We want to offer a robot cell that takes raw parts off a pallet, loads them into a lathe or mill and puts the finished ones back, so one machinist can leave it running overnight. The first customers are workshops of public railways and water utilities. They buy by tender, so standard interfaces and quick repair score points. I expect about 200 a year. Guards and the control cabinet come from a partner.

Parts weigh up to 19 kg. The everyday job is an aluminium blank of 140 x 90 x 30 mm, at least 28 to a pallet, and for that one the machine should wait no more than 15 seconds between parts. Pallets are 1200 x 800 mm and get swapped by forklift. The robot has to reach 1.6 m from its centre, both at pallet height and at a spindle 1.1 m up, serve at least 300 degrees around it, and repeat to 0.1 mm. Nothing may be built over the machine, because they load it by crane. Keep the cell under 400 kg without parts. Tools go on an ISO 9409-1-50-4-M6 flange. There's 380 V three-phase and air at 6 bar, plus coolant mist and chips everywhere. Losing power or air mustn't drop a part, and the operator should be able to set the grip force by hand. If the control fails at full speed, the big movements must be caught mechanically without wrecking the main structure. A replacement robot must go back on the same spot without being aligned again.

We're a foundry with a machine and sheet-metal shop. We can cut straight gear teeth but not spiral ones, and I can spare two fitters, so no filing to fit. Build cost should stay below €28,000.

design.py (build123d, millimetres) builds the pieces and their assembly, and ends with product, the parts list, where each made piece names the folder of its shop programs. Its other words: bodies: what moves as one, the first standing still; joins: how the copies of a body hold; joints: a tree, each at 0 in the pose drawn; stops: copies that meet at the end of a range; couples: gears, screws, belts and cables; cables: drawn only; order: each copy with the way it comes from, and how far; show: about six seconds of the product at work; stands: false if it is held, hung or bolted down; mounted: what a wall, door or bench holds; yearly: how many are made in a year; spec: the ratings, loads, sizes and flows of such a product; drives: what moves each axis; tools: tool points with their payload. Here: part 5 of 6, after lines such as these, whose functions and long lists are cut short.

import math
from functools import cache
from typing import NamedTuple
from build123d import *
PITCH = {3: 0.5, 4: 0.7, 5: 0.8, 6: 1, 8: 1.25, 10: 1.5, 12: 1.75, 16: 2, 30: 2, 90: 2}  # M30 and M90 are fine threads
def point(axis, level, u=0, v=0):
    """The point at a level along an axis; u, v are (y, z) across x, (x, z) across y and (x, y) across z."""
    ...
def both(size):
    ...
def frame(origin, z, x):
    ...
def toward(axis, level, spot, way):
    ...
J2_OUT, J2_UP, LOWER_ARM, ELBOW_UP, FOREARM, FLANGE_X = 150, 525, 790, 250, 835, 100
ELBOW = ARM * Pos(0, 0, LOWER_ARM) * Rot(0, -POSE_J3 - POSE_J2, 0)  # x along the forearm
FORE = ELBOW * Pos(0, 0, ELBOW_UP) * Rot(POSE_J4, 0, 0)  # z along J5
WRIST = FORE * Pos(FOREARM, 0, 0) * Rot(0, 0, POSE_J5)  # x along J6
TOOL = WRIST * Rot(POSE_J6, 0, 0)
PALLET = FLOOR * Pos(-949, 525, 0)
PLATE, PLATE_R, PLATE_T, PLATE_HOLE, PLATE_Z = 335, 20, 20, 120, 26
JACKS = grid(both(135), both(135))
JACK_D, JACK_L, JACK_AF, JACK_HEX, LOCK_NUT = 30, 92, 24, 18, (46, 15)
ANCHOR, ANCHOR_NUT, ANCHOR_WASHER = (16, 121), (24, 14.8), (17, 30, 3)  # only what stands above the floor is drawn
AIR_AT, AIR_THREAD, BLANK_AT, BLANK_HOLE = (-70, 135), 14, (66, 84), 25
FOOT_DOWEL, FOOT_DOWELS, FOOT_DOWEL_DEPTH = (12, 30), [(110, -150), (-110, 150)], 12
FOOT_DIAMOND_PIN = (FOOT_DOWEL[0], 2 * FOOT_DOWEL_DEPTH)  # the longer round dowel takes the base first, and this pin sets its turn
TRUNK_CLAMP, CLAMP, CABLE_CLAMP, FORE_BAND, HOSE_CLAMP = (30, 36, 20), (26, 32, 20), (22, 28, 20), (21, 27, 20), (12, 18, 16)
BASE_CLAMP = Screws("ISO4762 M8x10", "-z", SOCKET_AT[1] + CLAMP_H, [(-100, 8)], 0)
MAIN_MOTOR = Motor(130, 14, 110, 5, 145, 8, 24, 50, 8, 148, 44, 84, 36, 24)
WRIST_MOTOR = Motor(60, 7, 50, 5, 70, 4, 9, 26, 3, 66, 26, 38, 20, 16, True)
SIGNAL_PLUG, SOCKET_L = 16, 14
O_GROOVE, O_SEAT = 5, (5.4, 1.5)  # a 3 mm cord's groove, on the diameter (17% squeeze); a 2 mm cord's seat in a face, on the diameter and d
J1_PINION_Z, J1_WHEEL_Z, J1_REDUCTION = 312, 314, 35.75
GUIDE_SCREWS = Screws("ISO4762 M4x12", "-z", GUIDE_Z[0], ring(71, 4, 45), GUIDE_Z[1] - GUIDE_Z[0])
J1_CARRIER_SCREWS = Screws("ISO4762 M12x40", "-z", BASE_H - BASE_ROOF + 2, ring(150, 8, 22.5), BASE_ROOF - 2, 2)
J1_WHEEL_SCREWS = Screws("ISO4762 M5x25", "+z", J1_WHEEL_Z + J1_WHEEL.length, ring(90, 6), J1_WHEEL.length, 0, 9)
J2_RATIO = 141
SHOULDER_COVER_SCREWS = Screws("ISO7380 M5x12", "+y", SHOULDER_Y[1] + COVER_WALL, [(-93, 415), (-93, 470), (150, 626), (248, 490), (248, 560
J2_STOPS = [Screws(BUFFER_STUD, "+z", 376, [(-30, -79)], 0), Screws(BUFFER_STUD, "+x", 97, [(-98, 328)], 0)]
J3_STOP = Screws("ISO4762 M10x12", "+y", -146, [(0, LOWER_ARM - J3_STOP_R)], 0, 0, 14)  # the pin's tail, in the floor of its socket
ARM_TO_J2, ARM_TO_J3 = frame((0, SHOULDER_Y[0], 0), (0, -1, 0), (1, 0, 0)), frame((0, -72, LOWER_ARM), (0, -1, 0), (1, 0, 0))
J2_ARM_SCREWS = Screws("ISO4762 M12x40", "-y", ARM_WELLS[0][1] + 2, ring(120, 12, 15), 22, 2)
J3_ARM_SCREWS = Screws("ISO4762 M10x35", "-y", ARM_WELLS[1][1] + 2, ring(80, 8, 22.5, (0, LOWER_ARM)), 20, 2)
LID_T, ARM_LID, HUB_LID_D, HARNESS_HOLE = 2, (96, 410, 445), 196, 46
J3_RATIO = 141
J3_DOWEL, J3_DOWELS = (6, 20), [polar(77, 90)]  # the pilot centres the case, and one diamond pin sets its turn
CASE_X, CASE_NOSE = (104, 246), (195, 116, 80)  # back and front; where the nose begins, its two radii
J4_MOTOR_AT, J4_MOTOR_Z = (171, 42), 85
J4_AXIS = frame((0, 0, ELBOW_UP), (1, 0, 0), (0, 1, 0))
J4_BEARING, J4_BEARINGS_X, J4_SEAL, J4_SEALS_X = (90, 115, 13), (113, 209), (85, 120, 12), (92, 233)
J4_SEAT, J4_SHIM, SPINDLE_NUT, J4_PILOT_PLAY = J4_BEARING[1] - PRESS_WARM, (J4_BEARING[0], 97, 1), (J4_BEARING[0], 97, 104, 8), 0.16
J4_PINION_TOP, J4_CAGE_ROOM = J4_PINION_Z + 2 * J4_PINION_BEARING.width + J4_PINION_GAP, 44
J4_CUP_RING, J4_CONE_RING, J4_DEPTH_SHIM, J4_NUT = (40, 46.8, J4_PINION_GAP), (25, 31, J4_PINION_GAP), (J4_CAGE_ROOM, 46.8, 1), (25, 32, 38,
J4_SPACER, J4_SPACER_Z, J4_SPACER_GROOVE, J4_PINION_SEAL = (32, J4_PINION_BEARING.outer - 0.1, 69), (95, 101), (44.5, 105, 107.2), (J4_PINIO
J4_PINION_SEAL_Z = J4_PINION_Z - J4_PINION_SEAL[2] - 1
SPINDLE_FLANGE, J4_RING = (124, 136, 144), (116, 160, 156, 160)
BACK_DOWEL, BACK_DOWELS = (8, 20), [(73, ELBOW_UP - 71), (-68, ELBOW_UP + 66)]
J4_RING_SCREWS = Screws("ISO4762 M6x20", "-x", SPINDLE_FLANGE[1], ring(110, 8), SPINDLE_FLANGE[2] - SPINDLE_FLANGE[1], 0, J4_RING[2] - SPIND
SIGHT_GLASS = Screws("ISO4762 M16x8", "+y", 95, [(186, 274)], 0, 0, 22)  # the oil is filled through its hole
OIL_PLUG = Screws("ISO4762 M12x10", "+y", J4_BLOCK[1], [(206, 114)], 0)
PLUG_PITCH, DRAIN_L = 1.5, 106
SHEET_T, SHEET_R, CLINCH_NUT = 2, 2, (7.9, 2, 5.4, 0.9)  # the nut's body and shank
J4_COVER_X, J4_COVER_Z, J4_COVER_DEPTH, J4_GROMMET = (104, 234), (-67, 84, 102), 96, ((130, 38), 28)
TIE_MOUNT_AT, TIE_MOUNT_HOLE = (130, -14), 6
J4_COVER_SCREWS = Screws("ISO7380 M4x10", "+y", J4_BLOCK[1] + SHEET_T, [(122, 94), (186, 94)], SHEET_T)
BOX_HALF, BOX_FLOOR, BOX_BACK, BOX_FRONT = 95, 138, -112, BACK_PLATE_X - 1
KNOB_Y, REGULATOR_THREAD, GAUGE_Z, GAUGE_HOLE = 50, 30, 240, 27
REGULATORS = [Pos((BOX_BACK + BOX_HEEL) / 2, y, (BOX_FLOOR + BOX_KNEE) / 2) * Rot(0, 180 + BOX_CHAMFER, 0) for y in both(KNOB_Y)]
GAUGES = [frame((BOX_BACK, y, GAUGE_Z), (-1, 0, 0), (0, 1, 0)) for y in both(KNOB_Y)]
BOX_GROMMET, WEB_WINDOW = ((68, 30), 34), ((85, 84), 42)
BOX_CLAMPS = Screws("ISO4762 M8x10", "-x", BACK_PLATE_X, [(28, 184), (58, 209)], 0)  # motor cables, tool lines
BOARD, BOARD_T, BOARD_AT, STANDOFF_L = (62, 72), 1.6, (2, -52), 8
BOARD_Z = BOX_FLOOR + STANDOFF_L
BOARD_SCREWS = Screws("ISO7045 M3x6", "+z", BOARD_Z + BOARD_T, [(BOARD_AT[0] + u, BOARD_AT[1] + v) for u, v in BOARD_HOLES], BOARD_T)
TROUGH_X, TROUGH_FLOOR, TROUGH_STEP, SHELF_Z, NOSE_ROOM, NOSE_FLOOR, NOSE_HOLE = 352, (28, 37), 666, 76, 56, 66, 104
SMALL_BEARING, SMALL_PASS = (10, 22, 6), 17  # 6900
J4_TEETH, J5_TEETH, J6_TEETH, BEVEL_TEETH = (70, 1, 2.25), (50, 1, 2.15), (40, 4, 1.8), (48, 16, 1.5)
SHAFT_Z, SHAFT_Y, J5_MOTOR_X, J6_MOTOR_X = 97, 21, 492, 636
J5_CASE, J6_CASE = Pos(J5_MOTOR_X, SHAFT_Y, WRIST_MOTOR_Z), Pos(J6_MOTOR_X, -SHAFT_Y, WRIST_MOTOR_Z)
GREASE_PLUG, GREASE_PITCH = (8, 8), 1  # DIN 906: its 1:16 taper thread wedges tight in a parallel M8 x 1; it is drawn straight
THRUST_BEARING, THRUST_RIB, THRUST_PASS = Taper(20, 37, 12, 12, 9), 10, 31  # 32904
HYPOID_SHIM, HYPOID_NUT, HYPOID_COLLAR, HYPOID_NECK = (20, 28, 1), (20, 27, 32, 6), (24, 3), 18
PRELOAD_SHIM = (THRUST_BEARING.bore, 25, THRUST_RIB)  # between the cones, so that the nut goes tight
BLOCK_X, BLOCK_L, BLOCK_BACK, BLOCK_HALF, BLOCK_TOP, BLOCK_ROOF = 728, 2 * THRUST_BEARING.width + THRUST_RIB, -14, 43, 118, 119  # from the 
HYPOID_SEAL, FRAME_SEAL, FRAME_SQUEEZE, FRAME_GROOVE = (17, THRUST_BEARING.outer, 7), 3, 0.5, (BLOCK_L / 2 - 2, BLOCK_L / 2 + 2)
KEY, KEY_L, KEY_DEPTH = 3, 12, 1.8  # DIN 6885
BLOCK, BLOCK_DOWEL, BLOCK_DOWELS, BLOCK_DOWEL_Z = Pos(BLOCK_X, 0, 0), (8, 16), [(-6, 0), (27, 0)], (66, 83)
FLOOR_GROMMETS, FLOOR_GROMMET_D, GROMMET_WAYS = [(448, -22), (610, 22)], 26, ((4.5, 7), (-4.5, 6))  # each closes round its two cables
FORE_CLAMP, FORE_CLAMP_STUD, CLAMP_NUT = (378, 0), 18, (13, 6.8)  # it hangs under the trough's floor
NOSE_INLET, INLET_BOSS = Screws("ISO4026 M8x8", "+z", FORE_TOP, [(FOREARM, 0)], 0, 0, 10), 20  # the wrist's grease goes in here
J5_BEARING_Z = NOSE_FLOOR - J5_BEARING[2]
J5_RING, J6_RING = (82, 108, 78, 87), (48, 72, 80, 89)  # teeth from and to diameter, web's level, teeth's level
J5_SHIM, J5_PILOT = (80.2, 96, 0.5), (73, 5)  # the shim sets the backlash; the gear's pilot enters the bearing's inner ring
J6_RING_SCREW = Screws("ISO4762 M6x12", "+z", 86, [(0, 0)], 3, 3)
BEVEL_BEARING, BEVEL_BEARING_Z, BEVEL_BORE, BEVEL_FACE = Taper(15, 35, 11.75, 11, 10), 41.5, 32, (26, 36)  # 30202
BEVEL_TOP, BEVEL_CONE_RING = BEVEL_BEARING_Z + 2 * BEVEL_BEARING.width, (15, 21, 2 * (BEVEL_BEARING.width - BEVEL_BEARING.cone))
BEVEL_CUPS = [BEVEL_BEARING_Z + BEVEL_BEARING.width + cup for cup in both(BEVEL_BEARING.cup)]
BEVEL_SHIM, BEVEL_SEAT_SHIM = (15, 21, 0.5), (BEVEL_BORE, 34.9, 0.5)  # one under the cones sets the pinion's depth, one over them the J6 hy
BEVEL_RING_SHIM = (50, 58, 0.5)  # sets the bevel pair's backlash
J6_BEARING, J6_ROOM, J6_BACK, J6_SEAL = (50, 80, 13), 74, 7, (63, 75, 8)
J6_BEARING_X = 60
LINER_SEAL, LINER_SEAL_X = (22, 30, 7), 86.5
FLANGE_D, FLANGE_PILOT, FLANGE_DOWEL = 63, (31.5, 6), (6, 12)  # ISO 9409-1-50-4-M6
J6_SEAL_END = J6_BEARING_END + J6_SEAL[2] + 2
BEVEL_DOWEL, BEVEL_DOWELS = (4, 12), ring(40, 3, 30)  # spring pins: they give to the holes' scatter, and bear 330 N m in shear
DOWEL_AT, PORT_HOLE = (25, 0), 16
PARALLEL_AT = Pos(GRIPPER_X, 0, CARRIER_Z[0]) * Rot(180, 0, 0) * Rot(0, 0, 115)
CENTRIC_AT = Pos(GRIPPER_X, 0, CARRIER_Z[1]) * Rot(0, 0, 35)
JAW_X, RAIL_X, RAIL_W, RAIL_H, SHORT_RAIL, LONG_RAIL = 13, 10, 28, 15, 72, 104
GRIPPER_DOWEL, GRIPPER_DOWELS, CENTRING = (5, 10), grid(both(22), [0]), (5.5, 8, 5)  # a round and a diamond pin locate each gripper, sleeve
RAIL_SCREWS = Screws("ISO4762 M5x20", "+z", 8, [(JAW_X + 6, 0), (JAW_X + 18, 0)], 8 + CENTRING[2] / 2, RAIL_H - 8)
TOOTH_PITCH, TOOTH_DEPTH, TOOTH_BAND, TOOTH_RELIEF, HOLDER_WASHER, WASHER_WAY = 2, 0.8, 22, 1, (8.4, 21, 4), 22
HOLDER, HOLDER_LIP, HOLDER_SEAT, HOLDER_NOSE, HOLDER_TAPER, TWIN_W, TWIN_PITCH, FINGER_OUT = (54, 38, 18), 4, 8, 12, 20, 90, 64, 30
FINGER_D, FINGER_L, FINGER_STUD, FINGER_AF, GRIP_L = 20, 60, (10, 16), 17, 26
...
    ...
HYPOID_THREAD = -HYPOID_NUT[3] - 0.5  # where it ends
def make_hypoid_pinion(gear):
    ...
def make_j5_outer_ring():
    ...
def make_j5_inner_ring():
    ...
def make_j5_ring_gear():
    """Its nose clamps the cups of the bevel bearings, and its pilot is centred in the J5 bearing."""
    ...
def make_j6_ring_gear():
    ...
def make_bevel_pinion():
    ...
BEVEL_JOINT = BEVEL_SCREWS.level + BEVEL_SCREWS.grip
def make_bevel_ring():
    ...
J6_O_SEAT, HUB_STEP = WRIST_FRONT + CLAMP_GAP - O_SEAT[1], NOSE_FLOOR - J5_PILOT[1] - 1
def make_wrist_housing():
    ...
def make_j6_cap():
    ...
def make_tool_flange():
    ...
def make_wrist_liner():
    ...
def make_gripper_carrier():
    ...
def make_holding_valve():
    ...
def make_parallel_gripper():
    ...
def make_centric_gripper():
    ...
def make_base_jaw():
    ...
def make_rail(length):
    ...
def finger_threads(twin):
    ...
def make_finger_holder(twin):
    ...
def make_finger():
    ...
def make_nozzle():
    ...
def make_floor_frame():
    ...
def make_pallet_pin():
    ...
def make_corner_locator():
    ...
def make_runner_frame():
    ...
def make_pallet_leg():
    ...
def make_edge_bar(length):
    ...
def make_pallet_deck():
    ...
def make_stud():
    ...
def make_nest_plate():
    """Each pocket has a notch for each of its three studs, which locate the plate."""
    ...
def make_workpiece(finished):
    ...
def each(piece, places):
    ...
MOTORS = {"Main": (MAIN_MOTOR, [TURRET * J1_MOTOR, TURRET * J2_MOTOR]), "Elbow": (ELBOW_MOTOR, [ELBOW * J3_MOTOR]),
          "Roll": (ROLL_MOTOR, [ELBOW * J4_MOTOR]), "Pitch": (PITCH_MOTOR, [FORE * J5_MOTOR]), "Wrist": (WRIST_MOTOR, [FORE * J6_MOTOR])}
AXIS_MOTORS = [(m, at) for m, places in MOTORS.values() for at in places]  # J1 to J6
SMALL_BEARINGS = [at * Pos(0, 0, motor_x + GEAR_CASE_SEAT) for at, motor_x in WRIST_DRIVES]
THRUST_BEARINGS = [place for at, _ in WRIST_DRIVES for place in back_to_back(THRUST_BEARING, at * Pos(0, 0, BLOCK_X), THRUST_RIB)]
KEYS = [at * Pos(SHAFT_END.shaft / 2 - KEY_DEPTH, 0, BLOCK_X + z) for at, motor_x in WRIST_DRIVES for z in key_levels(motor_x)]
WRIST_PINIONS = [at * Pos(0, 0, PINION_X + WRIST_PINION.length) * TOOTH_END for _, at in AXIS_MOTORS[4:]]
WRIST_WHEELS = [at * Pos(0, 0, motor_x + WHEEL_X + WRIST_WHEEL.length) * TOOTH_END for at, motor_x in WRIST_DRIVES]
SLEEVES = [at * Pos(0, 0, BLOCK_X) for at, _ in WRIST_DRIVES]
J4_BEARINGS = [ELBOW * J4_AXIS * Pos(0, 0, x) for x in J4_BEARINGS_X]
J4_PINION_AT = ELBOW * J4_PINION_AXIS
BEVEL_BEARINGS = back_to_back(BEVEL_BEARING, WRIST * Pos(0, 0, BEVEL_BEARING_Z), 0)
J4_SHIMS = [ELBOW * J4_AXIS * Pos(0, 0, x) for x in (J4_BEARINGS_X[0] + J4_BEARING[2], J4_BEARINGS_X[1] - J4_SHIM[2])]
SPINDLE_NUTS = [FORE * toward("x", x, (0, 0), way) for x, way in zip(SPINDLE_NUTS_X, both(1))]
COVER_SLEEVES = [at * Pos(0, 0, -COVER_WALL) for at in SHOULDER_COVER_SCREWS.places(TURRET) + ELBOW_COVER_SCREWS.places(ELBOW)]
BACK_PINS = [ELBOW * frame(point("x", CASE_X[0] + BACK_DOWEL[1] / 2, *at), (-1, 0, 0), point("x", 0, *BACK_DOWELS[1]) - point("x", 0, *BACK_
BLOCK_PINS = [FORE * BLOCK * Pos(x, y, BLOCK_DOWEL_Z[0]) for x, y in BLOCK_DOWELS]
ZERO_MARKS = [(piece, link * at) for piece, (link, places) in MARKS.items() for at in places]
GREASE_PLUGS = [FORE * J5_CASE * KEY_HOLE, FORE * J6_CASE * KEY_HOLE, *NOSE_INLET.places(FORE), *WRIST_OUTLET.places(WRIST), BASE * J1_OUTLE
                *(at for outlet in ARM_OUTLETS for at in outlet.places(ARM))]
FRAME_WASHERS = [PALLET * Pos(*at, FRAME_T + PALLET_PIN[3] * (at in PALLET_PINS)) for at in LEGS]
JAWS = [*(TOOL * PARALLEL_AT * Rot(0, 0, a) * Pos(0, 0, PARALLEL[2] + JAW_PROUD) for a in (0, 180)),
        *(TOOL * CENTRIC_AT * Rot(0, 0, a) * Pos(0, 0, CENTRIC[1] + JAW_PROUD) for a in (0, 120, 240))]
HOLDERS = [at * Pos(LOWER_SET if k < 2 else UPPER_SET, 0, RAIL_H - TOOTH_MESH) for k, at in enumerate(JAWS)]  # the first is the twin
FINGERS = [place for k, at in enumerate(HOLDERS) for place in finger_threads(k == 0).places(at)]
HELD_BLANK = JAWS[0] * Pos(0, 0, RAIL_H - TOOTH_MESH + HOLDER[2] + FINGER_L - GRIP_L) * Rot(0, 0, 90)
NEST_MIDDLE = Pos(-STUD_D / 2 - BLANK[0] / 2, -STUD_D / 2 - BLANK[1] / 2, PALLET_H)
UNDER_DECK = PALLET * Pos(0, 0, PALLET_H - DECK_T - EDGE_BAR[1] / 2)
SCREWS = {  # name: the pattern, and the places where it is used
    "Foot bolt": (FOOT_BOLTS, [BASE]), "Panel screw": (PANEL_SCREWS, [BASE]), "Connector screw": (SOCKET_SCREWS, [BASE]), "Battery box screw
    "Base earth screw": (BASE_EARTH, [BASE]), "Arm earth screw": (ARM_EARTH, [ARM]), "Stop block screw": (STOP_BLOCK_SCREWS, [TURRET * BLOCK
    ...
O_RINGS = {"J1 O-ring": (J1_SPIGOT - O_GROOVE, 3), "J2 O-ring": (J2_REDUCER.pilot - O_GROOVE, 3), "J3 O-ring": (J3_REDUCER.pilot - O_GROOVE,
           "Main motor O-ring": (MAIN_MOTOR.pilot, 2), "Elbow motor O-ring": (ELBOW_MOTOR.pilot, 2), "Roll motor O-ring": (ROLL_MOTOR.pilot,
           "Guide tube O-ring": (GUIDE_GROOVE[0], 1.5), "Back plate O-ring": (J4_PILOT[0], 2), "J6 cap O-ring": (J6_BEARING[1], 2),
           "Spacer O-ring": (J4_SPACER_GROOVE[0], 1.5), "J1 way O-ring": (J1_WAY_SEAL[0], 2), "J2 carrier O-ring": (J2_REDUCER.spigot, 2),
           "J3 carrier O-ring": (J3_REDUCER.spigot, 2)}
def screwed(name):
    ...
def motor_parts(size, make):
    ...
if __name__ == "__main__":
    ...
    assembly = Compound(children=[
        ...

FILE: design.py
        J4_PINION_AT * make_bearing_spacer(),  # Bearing spacer-1
        J4_PINION_AT * Pos(0, 0, J4_PINION_SEAL_Z) * make_lip_seal(J4_PINION_SEAL),  # J4 pinion seal-1
        J4_PINION_AT * Pos(0, 0, sum(J4_SPACER_GROOVE[1:]) / 2) * make_o_ring(*O_RINGS["Spacer O-ring"]),  # Spacer O-ring-1
        *screwed("Spacer screw"),  # Spacer screw
        ELBOW * make_j4_cover(),  # J4 motor cover-1
        *screwed("J4 cover screw"),  # J4 cover screw
        *screwed("J4 foot screw"),  # J4 foot screw
        ELBOW * toward("y", J4_COVER_SCREWS.level, TIE_MOUNT_AT, 1) * make_tie_mount(),  # Tie mount-1
        ELBOW * toward("y", J4_COVER_SCREWS.level, J4_GROMMET[0], 1) * make_grommet(J4_GROMMET[1], SHEET_T),  # J4 grommet-1
        FORE * make_j4_spindle(),  # J4 spindle-1
        FORE * make_j4_ring_gear(),  # J4 hypoid ring gear-1
        *screwed("J4 ring gear screw"),  # J4 ring gear screw
        *each(make_inner_ring(J4_BEARING), J4_BEARINGS),  # J4 bearing inner
        *each(make_outer_ring(J4_BEARING), J4_BEARINGS),  # J4 bearing outer
        *each(make_ring(*J4_SHIM, 0), J4_SHIMS),  # J4 shim
        *each(make_bearing_nut(SPINDLE_NUT), SPINDLE_NUTS),  # Spindle nut
        *each(make_lip_seal(J4_SEAL), [ELBOW * J4_AXIS * Pos(0, 0, J4_SEALS_X[0]), ELBOW * J4_AXIS * Pos(0, 0, J4_SEALS_X[1] + J4_SEAL[2]) * Rot(180, 0, 0)]),  # J4 lip seal
        ELBOW * make_back_plate(),  # Back plate-1
        ELBOW * J4_AXIS * Pos(0, 0, CASE_X[0] + O_SEAT[1] / 2) * make_o_ring(*O_RINGS["Back plate O-ring"]),  # Back plate O-ring-1
        *screwed("Back plate screw"),  # Back plate screw
        BACK_PINS[0] * make_ring(0, *BACK_DOWEL, 0.8),  # Back plate dowel-1
        BACK_PINS[1] * make_diamond_pin(*BACK_DOWEL),  # Back plate diamond pin-1
        *screwed("Vent screw"),  # Vent screw
        *each(make_threaded_plug(SIGHT_GLASS, 24, 7, 14), SIGHT_GLASS.places(ELBOW)),  # Sight glass
        *each(make_threaded_plug(OIL_PLUG, 17, 6), OIL_PLUG.places(ELBOW)),  # Oil plug
        ELBOW * make_mark_plate(),  # Zero mark plate-1
        *screwed("Mark plate screw"),  # Mark plate screw
        ELBOW * make_box_bracket(),  # Box bracket-1
        *screwed("Bracket screw"),  # Bracket screw
        ELBOW * make_box_tray(),  # Box tray-1
        *each(make_clinch_nut(), [ELBOW * at for at in CLINCH_NUTS]),  # Clinch nut
        *screwed("Tray screw"),  # Tray screw
        ELBOW * make_box_hood(),  # Box hood-1
        ELBOW * make_box_seal(),  # Box seal-1
        *screwed("Left hood screw"),  # Left hood screw
        *screwed("Right hood screw"),  # Right hood screw
        *each(make_regulator(), [ELBOW * at for at in REGULATORS]),  # Pressure regulator
        *each(make_panel_nut(REGULATOR_THREAD, 34, 6), [ELBOW * at for at in REGULATORS]),  # Regulator nut
        *each(make_pressure_switch(), [ELBOW * at for at in GAUGES]),  # Pressure switch
        ELBOW * make_valve_block(),  # Valve block-1
        *screwed("Valve screw"),  # Valve screw
        ELBOW * Pos(*BOARD_AT, BOARD_Z) * make_valve_board(),  # Valve board-1
        *each(make_standoff(), [ELBOW * Pos(x, y, BOX_FLOOR) for x, y in BOARD_SCREWS.spots]),  # Standoff
        *screwed("Board screw"),  # Board screw
        ELBOW * toward("z", BOX_FLOOR, BOX_GROMMET[0], -1) * make_grommet(BOX_GROMMET[1], SHEET_T),  # Box grommet-1
        FORE * make_forearm(),  # Forearm-1
        *screwed("Forearm screw"),  # Forearm screw
        FORE * make_forearm_cover(),  # Forearm cover-1
        *screwed("Forearm cover screw"),  # Forearm cover screw
        *screwed("Blanking screw"),  # Blanking screw
        *each(make_screw(NOSE_INLET.size), GREASE_PLUGS),  # Grease plug
        *each(make_sealing_grommet(FLOOR_GROMMET_D, TROUGH_FLOOR[1] - TROUGH_FLOOR[0]), [FORE * Pos(x, y, TROUGH_FLOOR[1]) for x, y in FLOOR_GROMMETS]),  # Forearm grommet
        *motor_parts("Pitch", make_stator),  # Pitch motor stator
        *motor_parts("Pitch", make_rotor),  # Pitch motor rotor
        *motor_parts("Pitch", make_brake),  # Pitch motor brake
        *motor_parts("Pitch", make_encoder),  # Pitch motor encoder
        *motor_parts("Wrist", make_stator),  # Wrist motor stator
        *motor_parts("Wrist", make_rotor),  # Wrist motor rotor
        *motor_parts("Wrist", make_brake),  # Wrist motor brake
        *motor_parts("Wrist", make_encoder),  # Wrist motor encoder
        *screwed("Wrist motor screw"),  # Wrist motor screw
        *each(make_plug(MAIN_MOTOR.plug), [at * socket_at(m, True) for m, at in AXIS_MOTORS[:3]]),  # Large power plug
        *each(make_plug(WRIST_MOTOR.plug), [at * socket_at(m, True) for m, at in AXIS_MOTORS[3:]]),  # Small power plug
        *each(make_plug(SIGNAL_PLUG), [at * socket_at(m, False) for m, at in AXIS_MOTORS]),  # Encoder plug
        *each(make_gear_case(), [FORE * J5_CASE, FORE * J6_CASE]),  # Gear case
        *each(make_gear_case_lid(), [FORE * J5_CASE, FORE * J6_CASE]),  # Gear case lid
        *screwed("Gear case screw"),  # Gear case screw
        *each(make_wrist_pinion(), WRIST_PINIONS),  # Wrist pinion
        *each(make_screw("ISO4026 M3x4"), [at * PINION_SET for at in WRIST_PINIONS]),  # Pinion set screw
        *each(make_wrist_wheel(), WRIST_WHEELS),  # Wrist wheel
        *each(make_screw("ISO4026 M4x6"), [at * WHEEL_SET for at in WRIST_WHEELS]),  # Wheel set screw
        SLEEVES[0] * make_drive_shaft(J5_MOTOR_X),  # J5 drive shaft-1
        SLEEVES[1] * make_drive_shaft(J6_MOTOR_X),  # J6 drive shaft-1
        *each(make_coupling_sleeve(), SLEEVES),  # Coupling sleeve
        *each(make_screw("ISO4026 M4x4"), [at * screw for at in SLEEVES for screw in SLEEVE_SETS]),  # Sleeve set screw
        *each(make_key(), KEYS),  # Shaft key
        *each(make_inner_ring(SMALL_BEARING), SMALL_BEARINGS),  # Shaft bearing inner
        *each(make_outer_ring(SMALL_BEARING), SMALL_BEARINGS),  # Shaft bearing outer
        FORE * BLOCK * make_pinion_block(),  # Pinion block-1
        FORE * BLOCK * make_bulkhead_seal(),  # Bulkhead seal-1
        *each(make_lip_seal(HYPOID_SEAL), [at * Pos(0, 0, BLOCK_BACK) for at in SLEEVES]),  # Hypoid seal
        *screwed("Pinion block screw"),  # Pinion block screw
        BLOCK_PINS[0] * make_ring(0, *BLOCK_DOWEL, 0.8),  # Block dowel-1
        BLOCK_PINS[1] * make_diamond_pin(*BLOCK_DOWEL),  # Block diamond pin-1
        *each(make_cone(THRUST_BEARING), THRUST_BEARINGS),  # Thrust bearing inner
        *each(make_cup(THRUST_BEARING), THRUST_BEARINGS),  # Thrust bearing outer
        *each(make_ring(*HYPOID_SHIM, 0), [at * Pos(0, 0, BLOCK_L) for at in SLEEVES]),  # Hypoid shim
        *each(make_ring(*PRELOAD_SHIM, 0), [at * Pos(0, 0, THRUST_BEARING.cone) for at in SLEEVES]),  # Preload shim
        *each(make_bearing_nut(HYPOID_NUT), [at * TOOTH_END for at in SLEEVES]),  # Hypoid nut
        SLEEVES[0] * make_hypoid_pinion(J5_RING),  # J5 hypoid pinion-1
        SLEEVES[1] * make_hypoid_pinion(J6_RING),  # J6 hypoid pinion-1
        FORE * Pos(FOREARM, 0, J5_BEARING_Z) * make_j5_outer_ring(),  # J5 bearing outer-1
        WRIST * Pos(0, 0, J5_BEARING_Z) * make_j5_inner_ring(),  # J5 bearing inner-1
        *screwed("J5 bearing screw"),  # J5 bearing screw
        WRIST * make_j5_ring_gear(),  # J5 hypoid ring gear-1
        WRIST * Pos(0, 0, NOSE_FLOOR) * make_ring(*J5_SHIM, 0),  # J5 shim-1
        *screwed("J5 ring gear screw"),  # J5 ring gear screw
        WRIST * make_j6_ring_gear(),  # J6 hypoid ring gear-1
        *screwed("J6 ring gear screw"),  # J6 ring gear screw
        WRIST * make_wrist_housing(),  # Wrist housing-1
        WRIST * make_wrist_liner(),  # Wrist liner-1
        WRIST * make_bevel_pinion(),  # Bevel pinion-1
        *each(make_cone(BEVEL_BEARING), BEVEL_BEARINGS),  # Bevel bearing inner
        *each(make_cup(BEVEL_BEARING), BEVEL_BEARINGS),  # Bevel bearing outer
        *each(make_ring(*BEVEL_SHIM, 0), [WRIST * Pos(0, 0, z) for z in (BEVEL_BEARING_Z - BEVEL_SHIM[2], BEVEL_TOP)]),  # Bevel shim
        BEVEL_BEARINGS[0] * Pos(0, 0, BEVEL_BEARING.cone) * make_ring(*BEVEL_CONE_RING, 0),  # Bevel cone ring-1
        WRIST * Pos(0, 0, BEVEL_CUPS[1]) * make_ring(*BEVEL_SEAT_SHIM, 0),  # Bevel seat shim-1
        TOOL * make_bevel_ring(),  # Bevel ring gear-1
        TOOL * ALONG_X * Pos(0, 0, J6_BEARING_X - BEVEL_RING_SHIM[2]) * make_ring(*BEVEL_RING_SHIM, 0),  # Bevel ring shim-1
        *screwed("Bevel ring screw"),  # Bevel ring screw
        *each(make_spring_pin(*BEVEL_DOWEL), [TOOL * toward("x", BEVEL_JOINT - BEVEL_DOWEL[1] / 2, at, 1) for at in BEVEL_DOWELS]),  # Bevel dowel
        TOOL * ALONG_X * Pos(0, 0, J6_BEARING_X) * make_inner_ring(J6_BEARING),  # J6 bearing inner-1
        WRIST * ALONG_X * Pos(0, 0, J6_BEARING_X) * make_outer_ring(J6_BEARING),  # J6 bearing outer-1
        WRIST * make_j6_cap(),  # J6 cap-1
        WRIST * ALONG_X * Pos(0, 0, J6_O_SEAT + O_SEAT[1] / 2) * make_o_ring(*O_RINGS["J6 cap O-ring"]),  # J6 cap O-ring-1
        *screwed("J6 cap screw"),  # J6 cap screw
        WRIST * ALONG_X * Pos(0, 0, J6_SEAL_END) * Rot(180, 0, 0) * make_lip_seal(J6_SEAL),  # J6 lip seal-1
        TOOL * make_tool_flange(),  # Tool flange-1
        TOOL * toward("x", LINER_SEAL_X + LINER_SEAL[2], (0, 0), -1) * make_lip_seal(LINER_SEAL),  # Liner seal-1
        TOOL * frame(point("x", FLANGE_X + FLANGE_DOWEL[1] / 2, *DOWEL_AT), (-1, 0, 0), (0, 1, 0)) * make_diamond_pin(*FLANGE_DOWEL),  # Flange dowel-1
        TOOL * make_gripper_carrier(),  # Gripper carrier-1
        *screwed("Carrier screw"),  # Carrier screw
        *each(make_nozzle(), NOZZLE.places(TOOL)),  # Blow-off nozzle
        *each(make_holding_valve(), [TOOL * at for at in HOLD_VALVES]),  # Holding valve
        *screwed("Holding valve screw"),  # Holding valve screw
        *each(make_ring(0, *GRIPPER_DOWEL, 0.5), [TOOL * at * Pos(*GRIPPER_DOWELS[0], -GRIPPER_DOWEL[1] / 2) for at in (PARALLEL_AT, CENTRIC_AT)]),  # Gripper dowel
        *each(make_diamond_pin(*GRIPPER_DOWEL), [TOOL * at * Pos(*GRIPPER_DOWELS[1], -GRIPPER_DOWEL[1] / 2) for at in (PARALLEL_AT, CENTRIC_AT)]),  # Gripper diamond pin
        TOOL * PARALLEL_AT * make_parallel_gripper(),  # Parallel gripper-1
        *screwed("Parallel gripper screw"),  # Parallel gripper screw
        TOOL * CENTRIC_AT * make_centric_gripper(),  # Centric gripper-1
        *screwed("Centric gripper screw"),  # Centric gripper screw
        *each(make_base_jaw(), JAWS[:2]),  # Parallel jaw
        *each(make_base_jaw(), JAWS[2:]),  # Centric jaw
        *each(make_rail(SHORT_RAIL), JAWS[:2]),  # Short rail
        *each(make_rail(LONG_RAIL), JAWS[2:]),  # Long rail
        *screwed("Rail screw"),  # Rail screw
        *each(make_ring(*CENTRING), [at * Pos(*s, -CENTRING[2] / 2) for at in JAWS for s in RAIL_SCREWS.spots]),  # Centring sleeve
        HOLDERS[0] * make_finger_holder(True),  # Twin holder-1
        *each(make_finger_holder(False), HOLDERS[1:]),  # Finger holder
        *each(make_ring(*HOLDER_WASHER, 0), [at * Pos(0, 0, HOLDER_SEAT) for at in HOLDERS]),  # Holder washer
        *screwed("Holder screw"),  # Holder screw
        *each(make_finger(), FINGERS),  # Finger
        PALLET * make_floor_frame(),  # Floor frame-1
        *each(make_pallet_pin(), [PALLET * Pos(x, y, FRAME_T) for x, y in PALLET_PINS]),  # Pallet pin
        *each(make_anchor(FRAME_ANCHOR), [PALLET * Pos(x, y) for x, y in LEGS]),  # Frame anchor
        *each(make_ring(*FRAME_WASHER, 0), FRAME_WASHERS),  # Frame washer
        *each(make_nut(FRAME_ANCHOR[0], FRAME_NUT), [at * Pos(0, 0, FRAME_WASHER[2]) for at in FRAME_WASHERS]),  # Frame nut
        PALLET * Pos(PALLET_L, 0, FRAME_T) * make_corner_locator(),  # Corner locator-1
        PALLET * Pos(0, 0, FRAME_T) * make_runner_frame(),  # Runner frame-1
        *each(make_pallet_leg(), [PALLET * Pos(x, y, LEG_Z) for x, y in LEGS]),  # Pallet leg

        *each(make_edge_bar(SIDE_BAR_L), [UNDER_DECK * at for at in SIDE_BARS]),  # Side bar
        *each(make_edge_bar(END_BAR_L), [UNDER_DECK * at for at in END_BARS]),  # End bar
        PALLET * Pos(0, 0, PALLET_H) * make_pallet_deck(),  # Pallet deck-1
        *each(make_stud(), [PALLET * Pos(x, y, PALLET_H) for x, y in STUDS]),  # Stud
        PALLET * Pos(0, 0, PALLET_H) * make_nest_plate(),  # Nest plate-1
        *each(make_workpiece(False), [HELD_BLANK, *(PALLET * Pos(x, y) * NEST_MIDDLE for x, y in RAW_NESTS)]),  # Blank
        *each(make_workpiece(True), [PALLET * Pos(x, y) * NEST_MIDDLE for x, y in DONE_NESTS]),  # Finished part
    ])


# ================================================================ product
WHITE, BLACK, RED, GREY = "#f0f0ee paint", "#1c1c1e paint", "#c41a12 paint", "#4c4d50 paint"
# The iron castings take the blows of the hard stops: EN-GJS-500-7.
IRON, CAST_AL, BAR_AL, SHEET_AL, STEEL = "ductile iron", "aluminium A356", "aluminium 6061-T6", "aluminium 5052-H32", "mild steel S235"
GEAR_STEEL, SHAFT_STEEL = "case-hardening steel 16MnCr5", "alloy steel 42CrMo4"
MADE = {
    "Floor plate": (STEEL, BLACK), "Column half": (STEEL, BLACK), "Top plate": (STEEL, BLACK), "Levelling screw": ("steel C45", "zinc steel"),
    "Base": (IRON, BLACK), "Connector panel": (STEEL, BLACK), "Guide tube": ("stainless steel 304", "stainless steel"),
    "J1 centre gear": (GEAR_STEEL, "steel"), "J1 pinion": (GEAR_STEEL, "steel"), "Turret": (IRON, WHITE), "Cable guard": (STEEL, WHITE),
    "Shoulder cover": ("ABS", "#f0f0ee plastic"),
    "Lower arm": (IRON, WHITE), "Arm lid": (SHEET_AL, WHITE), "Hub lid": (SHEET_AL, WHITE),
    "Elbow housing": (CAST_AL, WHITE), "Elbow cover": ("ABS", "#f0f0ee plastic"), "Elbow guard": (STEEL, WHITE), "J4 motor cover": (SHEET_AL, WHITE),
    "J4 spindle": (SHAFT_STEEL, "steel"),
    "Bearing spacer": (BAR_AL, "aluminium"), "Back plate": (BAR_AL, BLACK), "Zero mark plate": (SHEET_AL, WHITE), "Box bracket": (STEEL, RED), "Box tray": (STEEL, RED),
    "Box hood": (SHEET_AL, RED), "Valve board": ("FR4", "green plastic"),
    "Forearm": (CAST_AL, WHITE), "Forearm cover": (CAST_AL, WHITE), "Gear case": (BAR_AL, "aluminium"), "Pinion block": ("steel C45", "steel"),
    "Wrist pinion": (GEAR_STEEL, "steel"),
    "Wrist wheel": (GEAR_STEEL, "steel"), "J5 drive shaft": (SHAFT_STEEL, "steel"), "J6 drive shaft": (SHAFT_STEEL, "steel"),
    "Coupling sleeve": ("steel C45", "blackened steel"),
    "Wrist housing": (CAST_AL, GREY), "Wrist liner": (SHAFT_STEEL, "blackened steel"), "J6 cap": (BAR_AL, "#c8c8c8 paint"),
    "Tool flange": (SHAFT_STEEL, "blackened steel"),
    "Gripper carrier": (BAR_AL, BLACK), "Short rail": ("steel C45", "zinc steel"), "Long rail": (BAR_AL, "aluminium"), "Twin holder": (BAR_AL, "aluminium"),
    "Finger holder": (BAR_AL, "aluminium"),
    "Finger": ("stainless steel 420", "stainless steel"),
    "Foot pad": (STEEL, "zinc steel"), "Stop post": (STEEL, "blackened steel"), "Stop pin": (STEEL, "blackened steel"), "Stop block": ("steel C45", "blackened steel"),
    "Gear case lid": (SHEET_AL, "aluminium"), "Bulkhead seal": ("rubber NBR", "black rubber"), "Pallet pin": (STEEL, "zinc steel"), "Nest plate": (SHEET_AL, "aluminium"),
    "Floor frame": (STEEL, "zinc steel"), "Corner locator": (STEEL, "zinc steel"), "Runner frame": (SHEET_AL, "aluminium"), "Pallet leg": (BAR_AL, "aluminium"),
    "Pallet deck": (SHEET_AL, "aluminium"),
    "Side bar": (BAR_AL, "aluminium"), "End bar": (BAR_AL, "aluminium"), "Stud": ("stainless steel 303", "stainless steel"),
}


def bought(name, grams=None, finish="steel", material="steel", threads=None, **more):
    given = {"grams": grams, "threads": threads}
    return {"bought": name, "finish": finish, "material": material, **{k: v for k, v in given.items() if v}, **more}


def threads(screws, link=Location()):
    return [{"male": False, "d": screws.d, "pitch": PITCH[screws.d], "from": (at * Pos(0, 0, -screws.grip)).position,
             "to": (at * Pos(0, 0, -screws.grip - screws.thread)).position} for at in screws.places(link)]


def male(d, length, pitch=None):
    return [{"male": True, "d": d, "pitch": pitch or PITCH[d], "from": [0, 0, 0], "to": [0, 0, -length]}]


def female(d, high, pitch):
    return [{"male": False, "d": d, "pitch": pitch, "from": [0, 0, 0], "to": [0, 0, high]}]


def nut_thread(nut, pitch, level, length):
    """It begins under the bearing's ring, so that the nut doesn't run onto its end."""
    return [{"male": True, "d": nut[0], "pitch": pitch, "from": [0, 0, level - math.copysign(pitch, length)], "to": [0, 0, level + length]}]


def socket_thread(m, power):
    at = socket_at(m, power)
    return [{"male": False, "d": (m.plug if power else SIGNAL_PLUG) - 4, "pitch": 1, "from": at.position, "to": (at * Pos(0, 0, -8)).position}]


def motor_pieces(size, rating, grams, winding=1.25):
    m = MOTORS[size][0]
    power, signal = socket_thread(m, True), socket_thread(m, False)
    name = f"AC servo motor 400 V {rating}, {winding} N m/A, 5000 rpm at most, {m.side} mm flange, with oil seal, 24 V brake, thermal protector and absolute encoder"
    return {f"{size} motor stator": bought(name, round(0.55 * grams), "#26272a paint"), f"{size} motor rotor": bought(name, round(0.27 * grams)),
            f"{size} motor brake": bought(name, round(0.15 * grams), "#55575b paint", threads=power + signal * m.slim),
            f"{size} motor encoder": bought(name, round(0.03 * grams), "#b81e16 plastic", "PBT-GF30", signal * (not m.slim))}


def reducer_pieces(axis, name, grams, carrier_threads, input_threads=None):
    return {f"{axis} reducer case": bought(name, round(0.34 * grams), BLACK), f"{axis} reducer carrier": bought(name, round(0.55 * grams), threads=carrier_threads),
            f"{axis} main bearing": bought(name, round(0.04 * grams)), f"{axis} reducer input": bought(name, round(0.03 * grams), threads=input_threads)}


def bearing_pieces(piece, name, grams=0):
    inner = 0.65 if "tapered" in name else 0.4  # a cone carries the rollers and their cage
    return {f"{piece} inner": bought(name, round(inner * grams)), f"{piece} outer": bought(name, round((1 - inner) * grams))}


def rubber(name, grams):
    return bought(name, grams, "black rubber", "rubber NBR")


def gear_set(kind, teeth, ring_d, offset=0):
    wheel, pinion, module = teeth
    return f"lapped {kind} reducer gear set, {wheel}:{pinion} teeth, module {module}, ring {ring_d} mm{f', offset {offset} mm' * bool(offset)}, 16MnCr5 at 60 HRC"


J4_SET, J5_SET, J6_SET = (gear_set("hypoid", *given) for given in ((J4_TEETH, J4_RING[1], J4_MOTOR_AT[1]), (J5_TEETH, J5_RING[1], SHAFT_Y), (J6_TEETH, J6_RING[1], SHAFT_Y)))
BEVEL_SET = gear_set("spiral bevel", BEVEL_TEETH, 2 * BEVEL_FACE[1])
FAST_WINDING = 0.9  # N m/A of the J5 and J6 motors, which turn fastest
PARALLEL_N, CENTRIC_N = 2360, 1800
PARALLEL_UNIT = f"pneumatic gripper cylinder, two parallel jaws, size 100, short stroke 5 mm, 6 bar, {PARALLEL_N} N, with a 560 N grip-keeping spring and sensors"
CENTRIC_UNIT = f"pneumatic gripper cylinder, three centric jaws, size 100, stroke 10 mm, 6 bar, {CENTRIC_N} N, with sensors"
# A screw that clamps less than its diameter stretches too little to stay tight. It is bought with a nylon patch, which still holds when a cover is refitted.
# The earth screws stay bare, on their toothed washers.
PATCH = " with a locking nylon patch DIN 267-28"
BOUGHT = {
    **{name: {"bought": screws.size + PATCH * (0 < screws.grip < screws.d and "earth" not in name), "finish": "zinc steel" if "7380" in screws.size else "blackened steel"}
       for name, (screws, _) in SCREWS.items()},
    "J1 set screw": {"bought": "ISO4026 M6x6"}, "Post set screw": {"bought": "ISO4026 M8x20"},
    "Pinion set screw": {"bought": "ISO4026 M3x4"}, "Wheel set screw": {"bought": "ISO4026 M4x6"}, "Sleeve set screw": {"bought": "ISO4026 M4x4"},
    "Block dowel": {"bought": "ISO2338 8x16"}, "Bevel dowel": bought("slotted spring pin ISO 8752 4 x 12", material="spring steel"), "Clinch nut": {"bought": "CLINCH M4"},
    "Lock nut": bought("thin nut ISO 8675 M30 x 2", 110, "zinc steel", threads=female(JACK_D, LOCK_NUT[1], PITCH[JACK_D])),
    "Pedestal anchor": bought("bonded anchor rod M16, 8.8, set 160 deep", finish="zinc steel", threads=male(ANCHOR[0], -ANCHOR[1])),
    "Frame anchor": bought("bonded anchor rod M10, 8.8, set 90 deep", finish="zinc steel", threads=male(FRAME_ANCHOR[0], -FRAME_ANCHOR[1])),
    **{name: {"bought": size, "finish": "zinc steel"} for name, size in (("Anchor washer", "ISO7089 M16"), ("Anchor nut", "ISO4032 M16"), ("Frame washer", "ISO7089 M10"),
                                                                       ("Frame nut", "ISO4032 M10"), ("Clamp nut", "ISO4032 M8"))},
    **{name: {"bought": f"ISO2338 {d}x{length}"} for name, (d, length) in (("Foot dowel", FOOT_DOWEL), ("Back plate dowel", BACK_DOWEL), ("Gripper dowel", GRIPPER_DOWEL))},
    **{name: bought(f"hardened diamond locating pin {d} n6 x {length}")
       for name, (d, length) in (("J3 dowel", J3_DOWEL), ("Back plate diamond pin", BACK_DOWEL), ("Block diamond pin", BLOCK_DOWEL), ("Flange dowel", FLANGE_DOWEL),
                                 ("Gripper diamond pin", GRIPPER_DOWEL), ("Foot diamond pin", FOOT_DIAMOND_PIN))},
    "Cover sleeve": bought("steel spacer sleeve 5.3 x 7 x 3", finish="zinc steel"),
    "Holder washer": bought("thick washer DIN 7349 8.4 x 21 x 4", 9, "zinc steel"),
    "Centring sleeve": bought("centring sleeve 8 x 5 for M5", 1), "Zero mark": bought("grooved pin 5 x 8 with an index line across its end", 1, "stainless steel"),
    "Stop buffer": bought("one-shot crash damper, steel crush tube 30 x 66 with a stud M10 x 16, 28 kN over 45 mm", 150, "blackened steel",
                          threads=male(J2_STOPS[0].d, J2_STOPS[0].length)),
    "Grease plug": bought("taper thread screw plug DIN 906 M8 x 1, coated with sealant", 2, "zinc steel", threads=male(*GREASE_PLUG, GREASE_PITCH)),
    "Tie mount": bought(f"snap-in cable tie mount for a {TIE_MOUNT_HOLE} hole", 1, "#e4e4e8 plastic", "PA6"),
    "Standoff": {"bought": "STANDOFF M3x8"},
    **{name: {"bought": f"ORING {bore:g}x{cord}", "material": "rubber NBR"} for name, (bore, cord) in O_RINGS.items()},
    **motor_pieces("Main", "2.5 kW 12 N m", 11000), **motor_pieces("Elbow", "1.2 kW 5.7 N m", 6500), **motor_pieces("Roll", "0.75 kW 2.4 N m", 3300),
    **motor_pieces("Pitch", "0.6 kW 1.9 N m", 1900, FAST_WINDING), **motor_pieces("Wrist", "0.4 kW 1.3 N m", 1400, FAST_WINDING),
    **reducer_pieces("J1", f"hollow cycloidal reducer, 980 N m, 1:{J1_REDUCTION}", 19500, threads(J1_CARRIER_SCREWS) + threads(GUIDE_SCREWS), threads(J1_WHEEL_SCREWS)),
    **reducer_pieces("J2", f"two-stage cycloidal reducer, 1225 N m, 1:{J2_RATIO}", 13900, threads(J2_ARM_SCREWS, ARM_TO_J2.inverse())),
    **reducer_pieces("J3", f"two-stage cycloidal reducer, 570 N m, 1:{J3_RATIO}", 7000, threads(J3_ARM_SCREWS, ARM_TO_J3.inverse())),
    "J4 hypoid pinion": bought(J4_SET, 350, threads=nut_thread(J4_NUT, 1.5, J4_PINION_TOP - J4_MOTOR_Z, 9)),
    "J4 hypoid ring gear": bought(J4_SET, 1700, threads=threads(J4_RING_SCREWS)),
    "J5 hypoid pinion": bought(J5_SET, 210, threads=nut_thread(HYPOID_NUT, 1, 0, HYPOID_THREAD)), "J5 hypoid ring gear": bought(J5_SET, 860),
    "J6 hypoid pinion": bought(J6_SET, 235, threads=nut_thread(HYPOID_NUT, 1, 0, HYPOID_THREAD)), "J6 hypoid ring gear": bought(J6_SET, 260),
    "Bevel pinion": bought(BEVEL_SET, 100, threads=threads(J6_RING_SCREW)), "Bevel ring gear": bought(BEVEL_SET, 760),
    **bearing_pieces("J4 bearing", "25 degree angular-contact ball bearing 71818, 90 x 115 x 13", 280),
    **bearing_pieces("J4 pinion bearing", "tapered roller bearing 32005, 25 x 47 x 15", 115),
    **bearing_pieces("Shaft bearing", "sealed ball bearing 6900-2RS, 10 x 22 x 6", 10),
    **bearing_pieces("Bevel bearing", "tapered roller bearing 30202, 15 x 35 x 11.75, of a matched pair", 55),
    **bearing_pieces("Thrust bearing", "tapered roller bearing 32904, 20 x 37 x 12", 56),
    "J4 pinion nut": bought("self-locking bearing nut M25 x 1.5", 28, threads=female(J4_NUT[0], J4_NUT[3], 1.5)),
    "Hypoid nut": bought("self-locking bearing nut M20 x 1", 19, threads=female(HYPOID_NUT[0], HYPOID_NUT[3], 1)),
    "Spindle nut": bought("thin self-locking bearing nut M90 x 2", 120, threads=female(SPINDLE_NUT[0], SPINDLE_NUT[3], PITCH[SPINDLE_NUT[0]])),
    "J4 cup ring": bought("spacer ring 40 x 47 x 12 of the matched pair"), "J4 cone ring": bought("spacer ring 25 x 31 x 12 of the matched pair, ground for its preload"),
    "J4 pinion shim": bought("shim ring 44 x 47, chosen at assembly"), "J5 shim": bought("shim ring 80 x 96, chosen at assembly"),
    "Bevel ring shim": bought("shim ring 50 x 58, chosen at assembly"),
    "J4 shim": bought("shim ring 90 x 97, chosen at assembly"), "Hypoid shim": bought("shim ring DIN 988 20 x 28, chosen at assembly"),
    "Preload shim": bought("spacer ring 20 x 25 x 10, chosen at assembly for the preload"), "Bevel shim": bought("shim ring DIN 988 15 x 21, chosen at assembly"),
    "Bevel seat shim": bought("shim ring 32 x 35, chosen at assembly"), "Bevel cone ring": bought("spacer ring 15 x 21 x 1.5 of the matched pair, ground for its preload"),
    "Shaft key": bought(f"parallel key DIN 6885 A {KEY} x {KEY} x {KEY_L}"), "Earth lug": bought("crimp ring terminal M6 for 6 mm2", 3, "zinc steel", "copper"),
    "Toothed washer": bought("toothed lock washer DIN 6798 A 6.4", finish="zinc steel"),
    **{name: bought(f"two-part rubber-lined clamp {size[0] - 2} to {size[0] + 2} with a stud M8 x {stud}", grams, "zinc steel", threads=male(BASE_CLAMP.d, stud))
       for name, size, stud, grams in (("Base clamp", TRUNK_CLAMP, BASE_CLAMP.length, 48), ("Harness clamp", CLAMP, BASE_CLAMP.length, 45),
                                       ("Box clamp", CABLE_CLAMP, BOX_CLAMPS.length, 42), ("Forearm clamp", FORE_BAND, FORE_CLAMP_STUD, 45),
                                       ("Hose clamp", HOSE_CLAMP, BOX_CLAMPS.length, 35))},
    **bearing_pieces("J5 bearing", "sealed crossed-roller bearing 80 x 135 x 18", 1150), **bearing_pieces("J6 bearing", "crossed-roller bearing 50 x 80 x 13", 290),
    "J5 bearing outer": bought("sealed crossed-roller bearing 80 x 135 x 18", 690, GREY),
    "J1 lip seal": rubber("radial shaft seal 60 x 75 x 8", 18), "J4 lip seal": rubber("radial shaft seal 85 x 120 x 12", 75),
    "J4 pinion seal": rubber("radial shaft seal 30 x 42 x 7", 8), "Hypoid seal": rubber("radial shaft seal 17 x 37 x 7", 9),
    "J6 lip seal": rubber("radial shaft seal 63 x 75 x 8", 15), "Liner seal": rubber("radial shaft seal with a dust lip 22 x 30 x 7", 4),
    "Hub grommet": rubber(f"cable grommet for a {HARNESS_HOLE} hole", 6), "J4 grommet": rubber(f"cable grommet for a {J4_GROMMET[1]} hole", 3),
    "Box grommet": rubber(f"cable grommet for a {BOX_GROMMET[1]} hole", 4),
    "Box seal": rubber(f"clip-on edge sealing profile for {SHEET_T} mm sheet, 0.5 m", 15),
    "Forearm grommet": rubber(f"slit sealing grommet for two cables in a {FLOOR_GROMMET_D} hole", 8),
    "Large power plug": bought("keyed circular plug, power and brake, 6 poles, 600 V 30 A", 70, "zinc steel", "zinc", male(MAIN_MOTOR.plug - 4, 7, 1)),
    "Small power plug": bought("keyed circular plug M12, power and brake, 6 poles, 600 V 12 A", 22, "zinc steel", "zinc", male(WRIST_MOTOR.plug - 4, 7, 1)),
    "Encoder plug": bought("keyed circular plug M12, shielded, 8 poles", 20, "zinc steel", "zinc", male(SIGNAL_PLUG - 4, 7, 1)),
    "Base connector": bought("heavy-duty connector, bulkhead housing 24 B with modular inserts, 500 V 40 A", 380, BLACK, "aluminium A380"),
    "Battery box": bought("encoder battery box with four 1.5 V cells", 180, "black plastic", "ABS"),
    "Air inlet": bought("bulkhead push-in fitting for 8 mm tube", 22, "blackened steel", "brass", male(AIR_THREAD, 16, 1)),
    "Air inlet nut": bought("panel nut M14 x 1", 3, "brass", "brass", female(AIR_THREAD, 4, 1)),
    "Regulator nut": bought("panel nut M30 x 1.5", 3, "black plastic", "acetal (POM)", female(REGULATOR_THREAD, 6, 1.5)),
    "Blanking plug": bought(f"snap-in blanking plug for a {BLANK_HOLE} hole", 3, "black plastic", "PA6"),
    "Sight glass": bought("oil sight glass M16 x 1.5 with its seal", 15, "aluminium", "aluminium", male(SIGHT_GLASS.d, SIGHT_GLASS.length, PLUG_PITCH)),
    "Oil plug": bought("drain screw M12 x 1.5 with its seal", 18, "zinc steel", threads=male(OIL_PLUG.d, OIL_PLUG.length, PLUG_PITCH)),
    "Pressure regulator": bought("panel-mount air pressure regulator 0.5 to 7 bar", 160, "black plastic", "aluminium A380", male(REGULATOR_THREAD, -8, 1.5)),
    "Pressure switch": bought("digital pressure switch 24 V 1 W, snap-in panel mount", 40, "black plastic", "PBT-GF30"),
    "Valve block": bought("manifold of two bistable 5/2 double-solenoid valves and a blow-off valve, 24 V 1 W a coil", 290, "#b9bcc0 plastic", "aluminium"),
    "Holding valve": bought("double pilot-operated check valve for 4 mm tube", 45, "aluminium", "aluminium", threads(HOLD_SCREWS)),
    "Blow-off nozzle": bought("air nozzle M8 with a push-in fitting", 14, "zinc steel", "brass", male(NOZZLE.d, NOZZLE.length)),
    "Parallel gripper": bought(PARALLEL_UNIT, 900, "#a59a68 paint", "aluminium"), "Parallel jaw": bought(PARALLEL_UNIT, 100, threads=threads(RAIL_SCREWS)),
    "Centric gripper": bought(CENTRIC_UNIT, 900, "#a59a68 paint", "aluminium"), "Centric jaw": bought(CENTRIC_UNIT, 100, threads=threads(RAIL_SCREWS)),
    "Blank": bought("sawn aluminium blank 140 x 90 x 30", 1020, "#b4b4b6 paint", "aluminium", prop=True),
    "Finished part": bought("the machine's finished workpiece", 690, "aluminium", "aluminium", prop=True),
}
PIECES = {**{name: {"folder": name.lower().replace(" ", "_"), "material": material, "finish": finish} for name, (material, finish) in MADE.items()}, **BOUGHT}
PIECES["Levelling screw"]["threads"] = [{"male": True, "d": JACK_D, "pitch": PITCH[JACK_D], "from": [0, 0, 0], "to": [0, 0, JACK_L - JACK_HEX]}]
PIECES["Floor plate"]["threads"] = [{"male": False, "d": JACK_D, "pitch": PITCH[JACK_D], "from": [x, y, 0], "to": [x, y, PLATE_T]} for x, y in JACKS]
PIECES["Finger"]["threads"] = [{"male": True, "d": FINGER_STUD[0], "pitch": PITCH[FINGER_STUD[0]], "from": [0, 0, -3], "to": [0, 0, -FINGER_STUD[1]]}]
PIECES["Stop pin"]["threads"] = [{"male": True, "d": J3_STOP.d, "pitch": PITCH[J3_STOP.d], "from": [0, 0, -3], "to": [0, 0, -J3_STOP.length]}]
PIECES["J4 spindle"]["threads"] = [{"male": True, "d": SPINDLE_NUT[0], "pitch": PITCH[SPINDLE_NUT[0]], "from": [x - 2 * way, 0, 0], "to": [x + way * SPINDLE_THREAD_L, 0, 0]}
                                   for x, way in zip(SPINDLE_NUTS_X, both(1))]
PIECES["Twin holder"]["threads"], PIECES["Finger holder"]["threads"] = threads(finger_threads(True)), threads(finger_threads(False))


def nth(k, *names):
    return [f"{name}-{k}" for name in names]


def one(*names):
    return nth(1, *names)


def some(name, first, last):
    return [f"{name}-{k}" for k in range(first, last + 1)]


def screws_of(*names, at=None):
    """All copies of these patterns, or those of their place number at."""
    sizes = [(name, len(SCREWS[name][0].spots), len(SCREWS[name][1])) for name in names]
    return [copy for name, n, places in sizes for copy in (some(name, n * at - n + 1, n * at) if at else some(name, 1, n * places))]


def marks(*pieces):
    return [f"Zero mark-{k}" for k, (piece, _) in enumerate(ZERO_MARKS, 1) if piece in pieces]


def way(link, x, y, z):
    return (link * Pos(x, y, z)).position - link.position


def spot(link, x=0, y=0, z=0):
    return (link * Pos(x, y, z)).position


# ---------------------------------------------------------------- bodies and joints
AXIS_MOTOR = {1: ("Main", 1), 2: ("Main", 2), 3: ("Elbow", 1), 4: ("Roll", 1), 5: ("Pitch", 1), 6: ("Wrist", 1)}


def motor(axis, *parts):
    size, k = AXIS_MOTOR[axis]
    return nth(k, *(f"{size} motor {part}" for part in parts))


def plugs(axis):
    return [f"Large power plug-{axis}" if axis <= 3 else f"Small power plug-{axis - 3}", f"Encoder plug-{axis}"]


def motor_case(*axes):
    return [copy for axis in axes for copy in motor(axis, "stator", "brake", "encoder", *["O-ring"] * (axis <= 4)) + plugs(axis)]


def reducer_case(axis):
    return [*one(f"J{axis} reducer case", f"J{axis} O-ring"), *some(f"J{axis} main bearing", 1, 2),
            *screws_of(f"J{axis} case screw", f"J{axis} motor screw", f"J{axis} grease bolt")]


def wrist_shaft(k):
    return [*one(f"J{k + 4} drive shaft", f"J{k + 4} hypoid pinion"),
            *nth(k, "Wrist wheel", "Wheel set screw", "Coupling sleeve", "Shaft bearing inner", "Hypoid shim", "Preload shim", "Hypoid nut"),
            *some("Sleeve set screw", 2 * k - 1, 2 * k), *some("Thrust bearing inner", 2 * k - 1, 2 * k), *some("Shaft key", 3 * k - 2, 3 * k)]


JAW_PARTS = [(*nth(k, "Parallel jaw", "Short rail"),) if k <= 2 else (*nth(k - 2, "Centric jaw", "Long rail"),) for k in range(1, 6)]
FOOT_PIN_PAIR = one("Foot dowel", "Foot diamond pin")
BACK_PIN_PAIR, BLOCK_PIN_PAIR = one("Back plate dowel", "Back plate diamond pin"), one("Block dowel", "Block diamond pin")
SHOULDER_SLEEVES = some("Cover sleeve", 1, len(SHOULDER_COVER_SCREWS.spots))
ELBOW_SLEEVES = some("Cover sleeve", len(SHOULDER_SLEEVES) + 1, len(COVER_SLEEVES))
GRIPPER_PINS = [copy for k in (1, 2) for copy in nth(k, "Gripper dowel", "Gripper diamond pin")]
JAW_HOLDERS = one("Twin holder") + some("Finger holder", 1, 4)
JAW_FINGERS = [some("Finger", 1, 2), *(nth(k, "Finger") for k in range(3, 7))]
BODIES = {
    "ground": one("Floor plate"),
    "turret": [*one("Turret", "J1 lip seal", "Stop block", "Cable guard", "Shoulder cover", "Harness clamp"), *reducer_case(1), *reducer_case(2), *motor_case(1, 2),
               *SHOULDER_SLEEVES, *some("Stop buffer", 1, 2), *marks("J1 reducer case", "J2 reducer case"), *screws_of("Stop block screw", "Cable guard screw", "Shoulder cover screw")],
    "J1 input": one("J1 reducer input", "J1 centre gear") + screws_of("J1 wheel screw"),
    "J1 rotor": motor(1, "rotor") + one("J1 pinion", "J1 set screw"),
    "J2 rotor": motor(2, "rotor") + one("J2 reducer input"),
    "lower arm": [*one("Lower arm", "J2 reducer carrier", "J3 reducer carrier", "J2 carrier O-ring", "J3 carrier O-ring", "Arm lid", "Hub lid", "Hub grommet", "Stop pin"),
                  *some("Harness clamp", 2, 3), *nth(2, "Earth lug", "Toothed washer"), *some("Grease plug", 6, 7), *marks("Lower arm"),
                  *screws_of("J2 carrier screw", "J3 carrier screw", "Arm lid screw", "Hub lid screw", "Arm earth screw")],
    "elbow": [*one("Elbow housing", "Elbow cover", "Elbow guard", "J4 motor cover", "J4 grommet", "Tie mount", "Bearing spacer", "Spacer O-ring", "J4 pinion seal",
                   "J4 cup ring", "J4 pinion shim", "Back plate", "Sight glass", "Oil plug", "Zero mark plate", "Box bracket", "Box tray", "Box hood", "Box clamp",
                   "Hose clamp", "Back plate O-ring", "Valve block", "Valve board", "Box grommet", "Box seal", "J3 dowel"), "Harness clamp-4", *reducer_case(3), *motor_case(3, 4),
              *BACK_PIN_PAIR, *ELBOW_SLEEVES, *some("Standoff", 1, 4), *some("Clinch nut", 1, len(CLINCH_NUTS)), *marks("J3 reducer case", "Elbow housing"),
              *(copy for k in (1, 2) for copy in nth(k, "J4 pinion bearing outer", "J4 bearing outer", "J4 lip seal", "Pressure regulator", "Regulator nut", "Pressure switch")),
              *screws_of("Back plate screw", "J4 motor screw", "Spacer screw", "Vent screw", "J4 cover screw", "Elbow cover screw", "Elbow guard screw",
                         "Mark plate screw", "Bracket screw", "Tray screw", "Valve screw", "Board screw", "J4 foot screw", "Left hood screw", "Right hood screw")],
    "J3 rotor": motor(3, "rotor") + one("J3 reducer input"),
    "J4 rotor": motor(4, "rotor") + one("J4 hypoid pinion", "J4 cone ring", "J4 pinion nut") + some("J4 pinion bearing inner", 1, 2),
    "forearm": [*one("Forearm", "Forearm cover", "J4 spindle", "J4 hypoid ring gear", "J5 bearing outer", "Pinion block", "Bulkhead seal", "Forearm clamp", "Clamp nut"),
                *motor_case(5, 6), *BLOCK_PIN_PAIR, *some("Thrust bearing outer", 1, 4), *some("Grease plug", 1, 3), *marks("Forearm", "J5 bearing outer"),
                *(copy for k in (1, 2) for copy in nth(k, "J4 bearing inner", "J4 shim", "Spindle nut", "Forearm grommet", "Gear case", "Gear case lid",
                                                       "Shaft bearing outer", "Hypoid seal")),
                *screws_of("J4 ring gear screw", "Forearm screw", "Wrist motor screw", "Gear case screw", "Pinion block screw", "Forearm cover screw", "Blanking screw",
                           "J5 bearing screw")],
    "J5 shaft": wrist_shaft(1), "J5 rotor": motor(5, "rotor") + nth(1, "Wrist pinion", "Pinion set screw"),
    "J6 shaft": wrist_shaft(2), "J6 rotor": motor(6, "rotor") + nth(2, "Wrist pinion", "Pinion set screw"),
    "wrist": [*one("Wrist housing", "Wrist liner", "J5 bearing inner", "J5 hypoid ring gear", "J5 shim", "J6 bearing outer", "J6 cap", "J6 lip seal", "J6 cap O-ring",
                   "Bevel seat shim"), "Grease plug-4", *some("Bevel bearing outer", 1, 2), *marks("Wrist housing", "J6 cap"),
              *screws_of("J5 ring gear screw", "J6 cap screw")],
    "bevel shaft": one("Bevel pinion", "Bevel cone ring", "J6 hypoid ring gear", "J6 ring gear screw") + some("Bevel shim", 1, 2) + some("Bevel bearing inner", 1, 2),
    "tool": [*one("Tool flange", "Liner seal", "Bevel ring gear", "Bevel ring shim", "J6 bearing inner", "Flange dowel", "Gripper carrier", "Blow-off nozzle", "Parallel gripper",
                  "Centric gripper", "Blank"), "Hose clamp-2", *some("Bevel dowel", 1, 3), *GRIPPER_PINS, *some("Holding valve", 1, 2),
             *marks("Tool flange"), *screws_of("Bevel ring screw", "Carrier screw", "Holding valve screw", "Parallel gripper screw", "Centric gripper screw")],
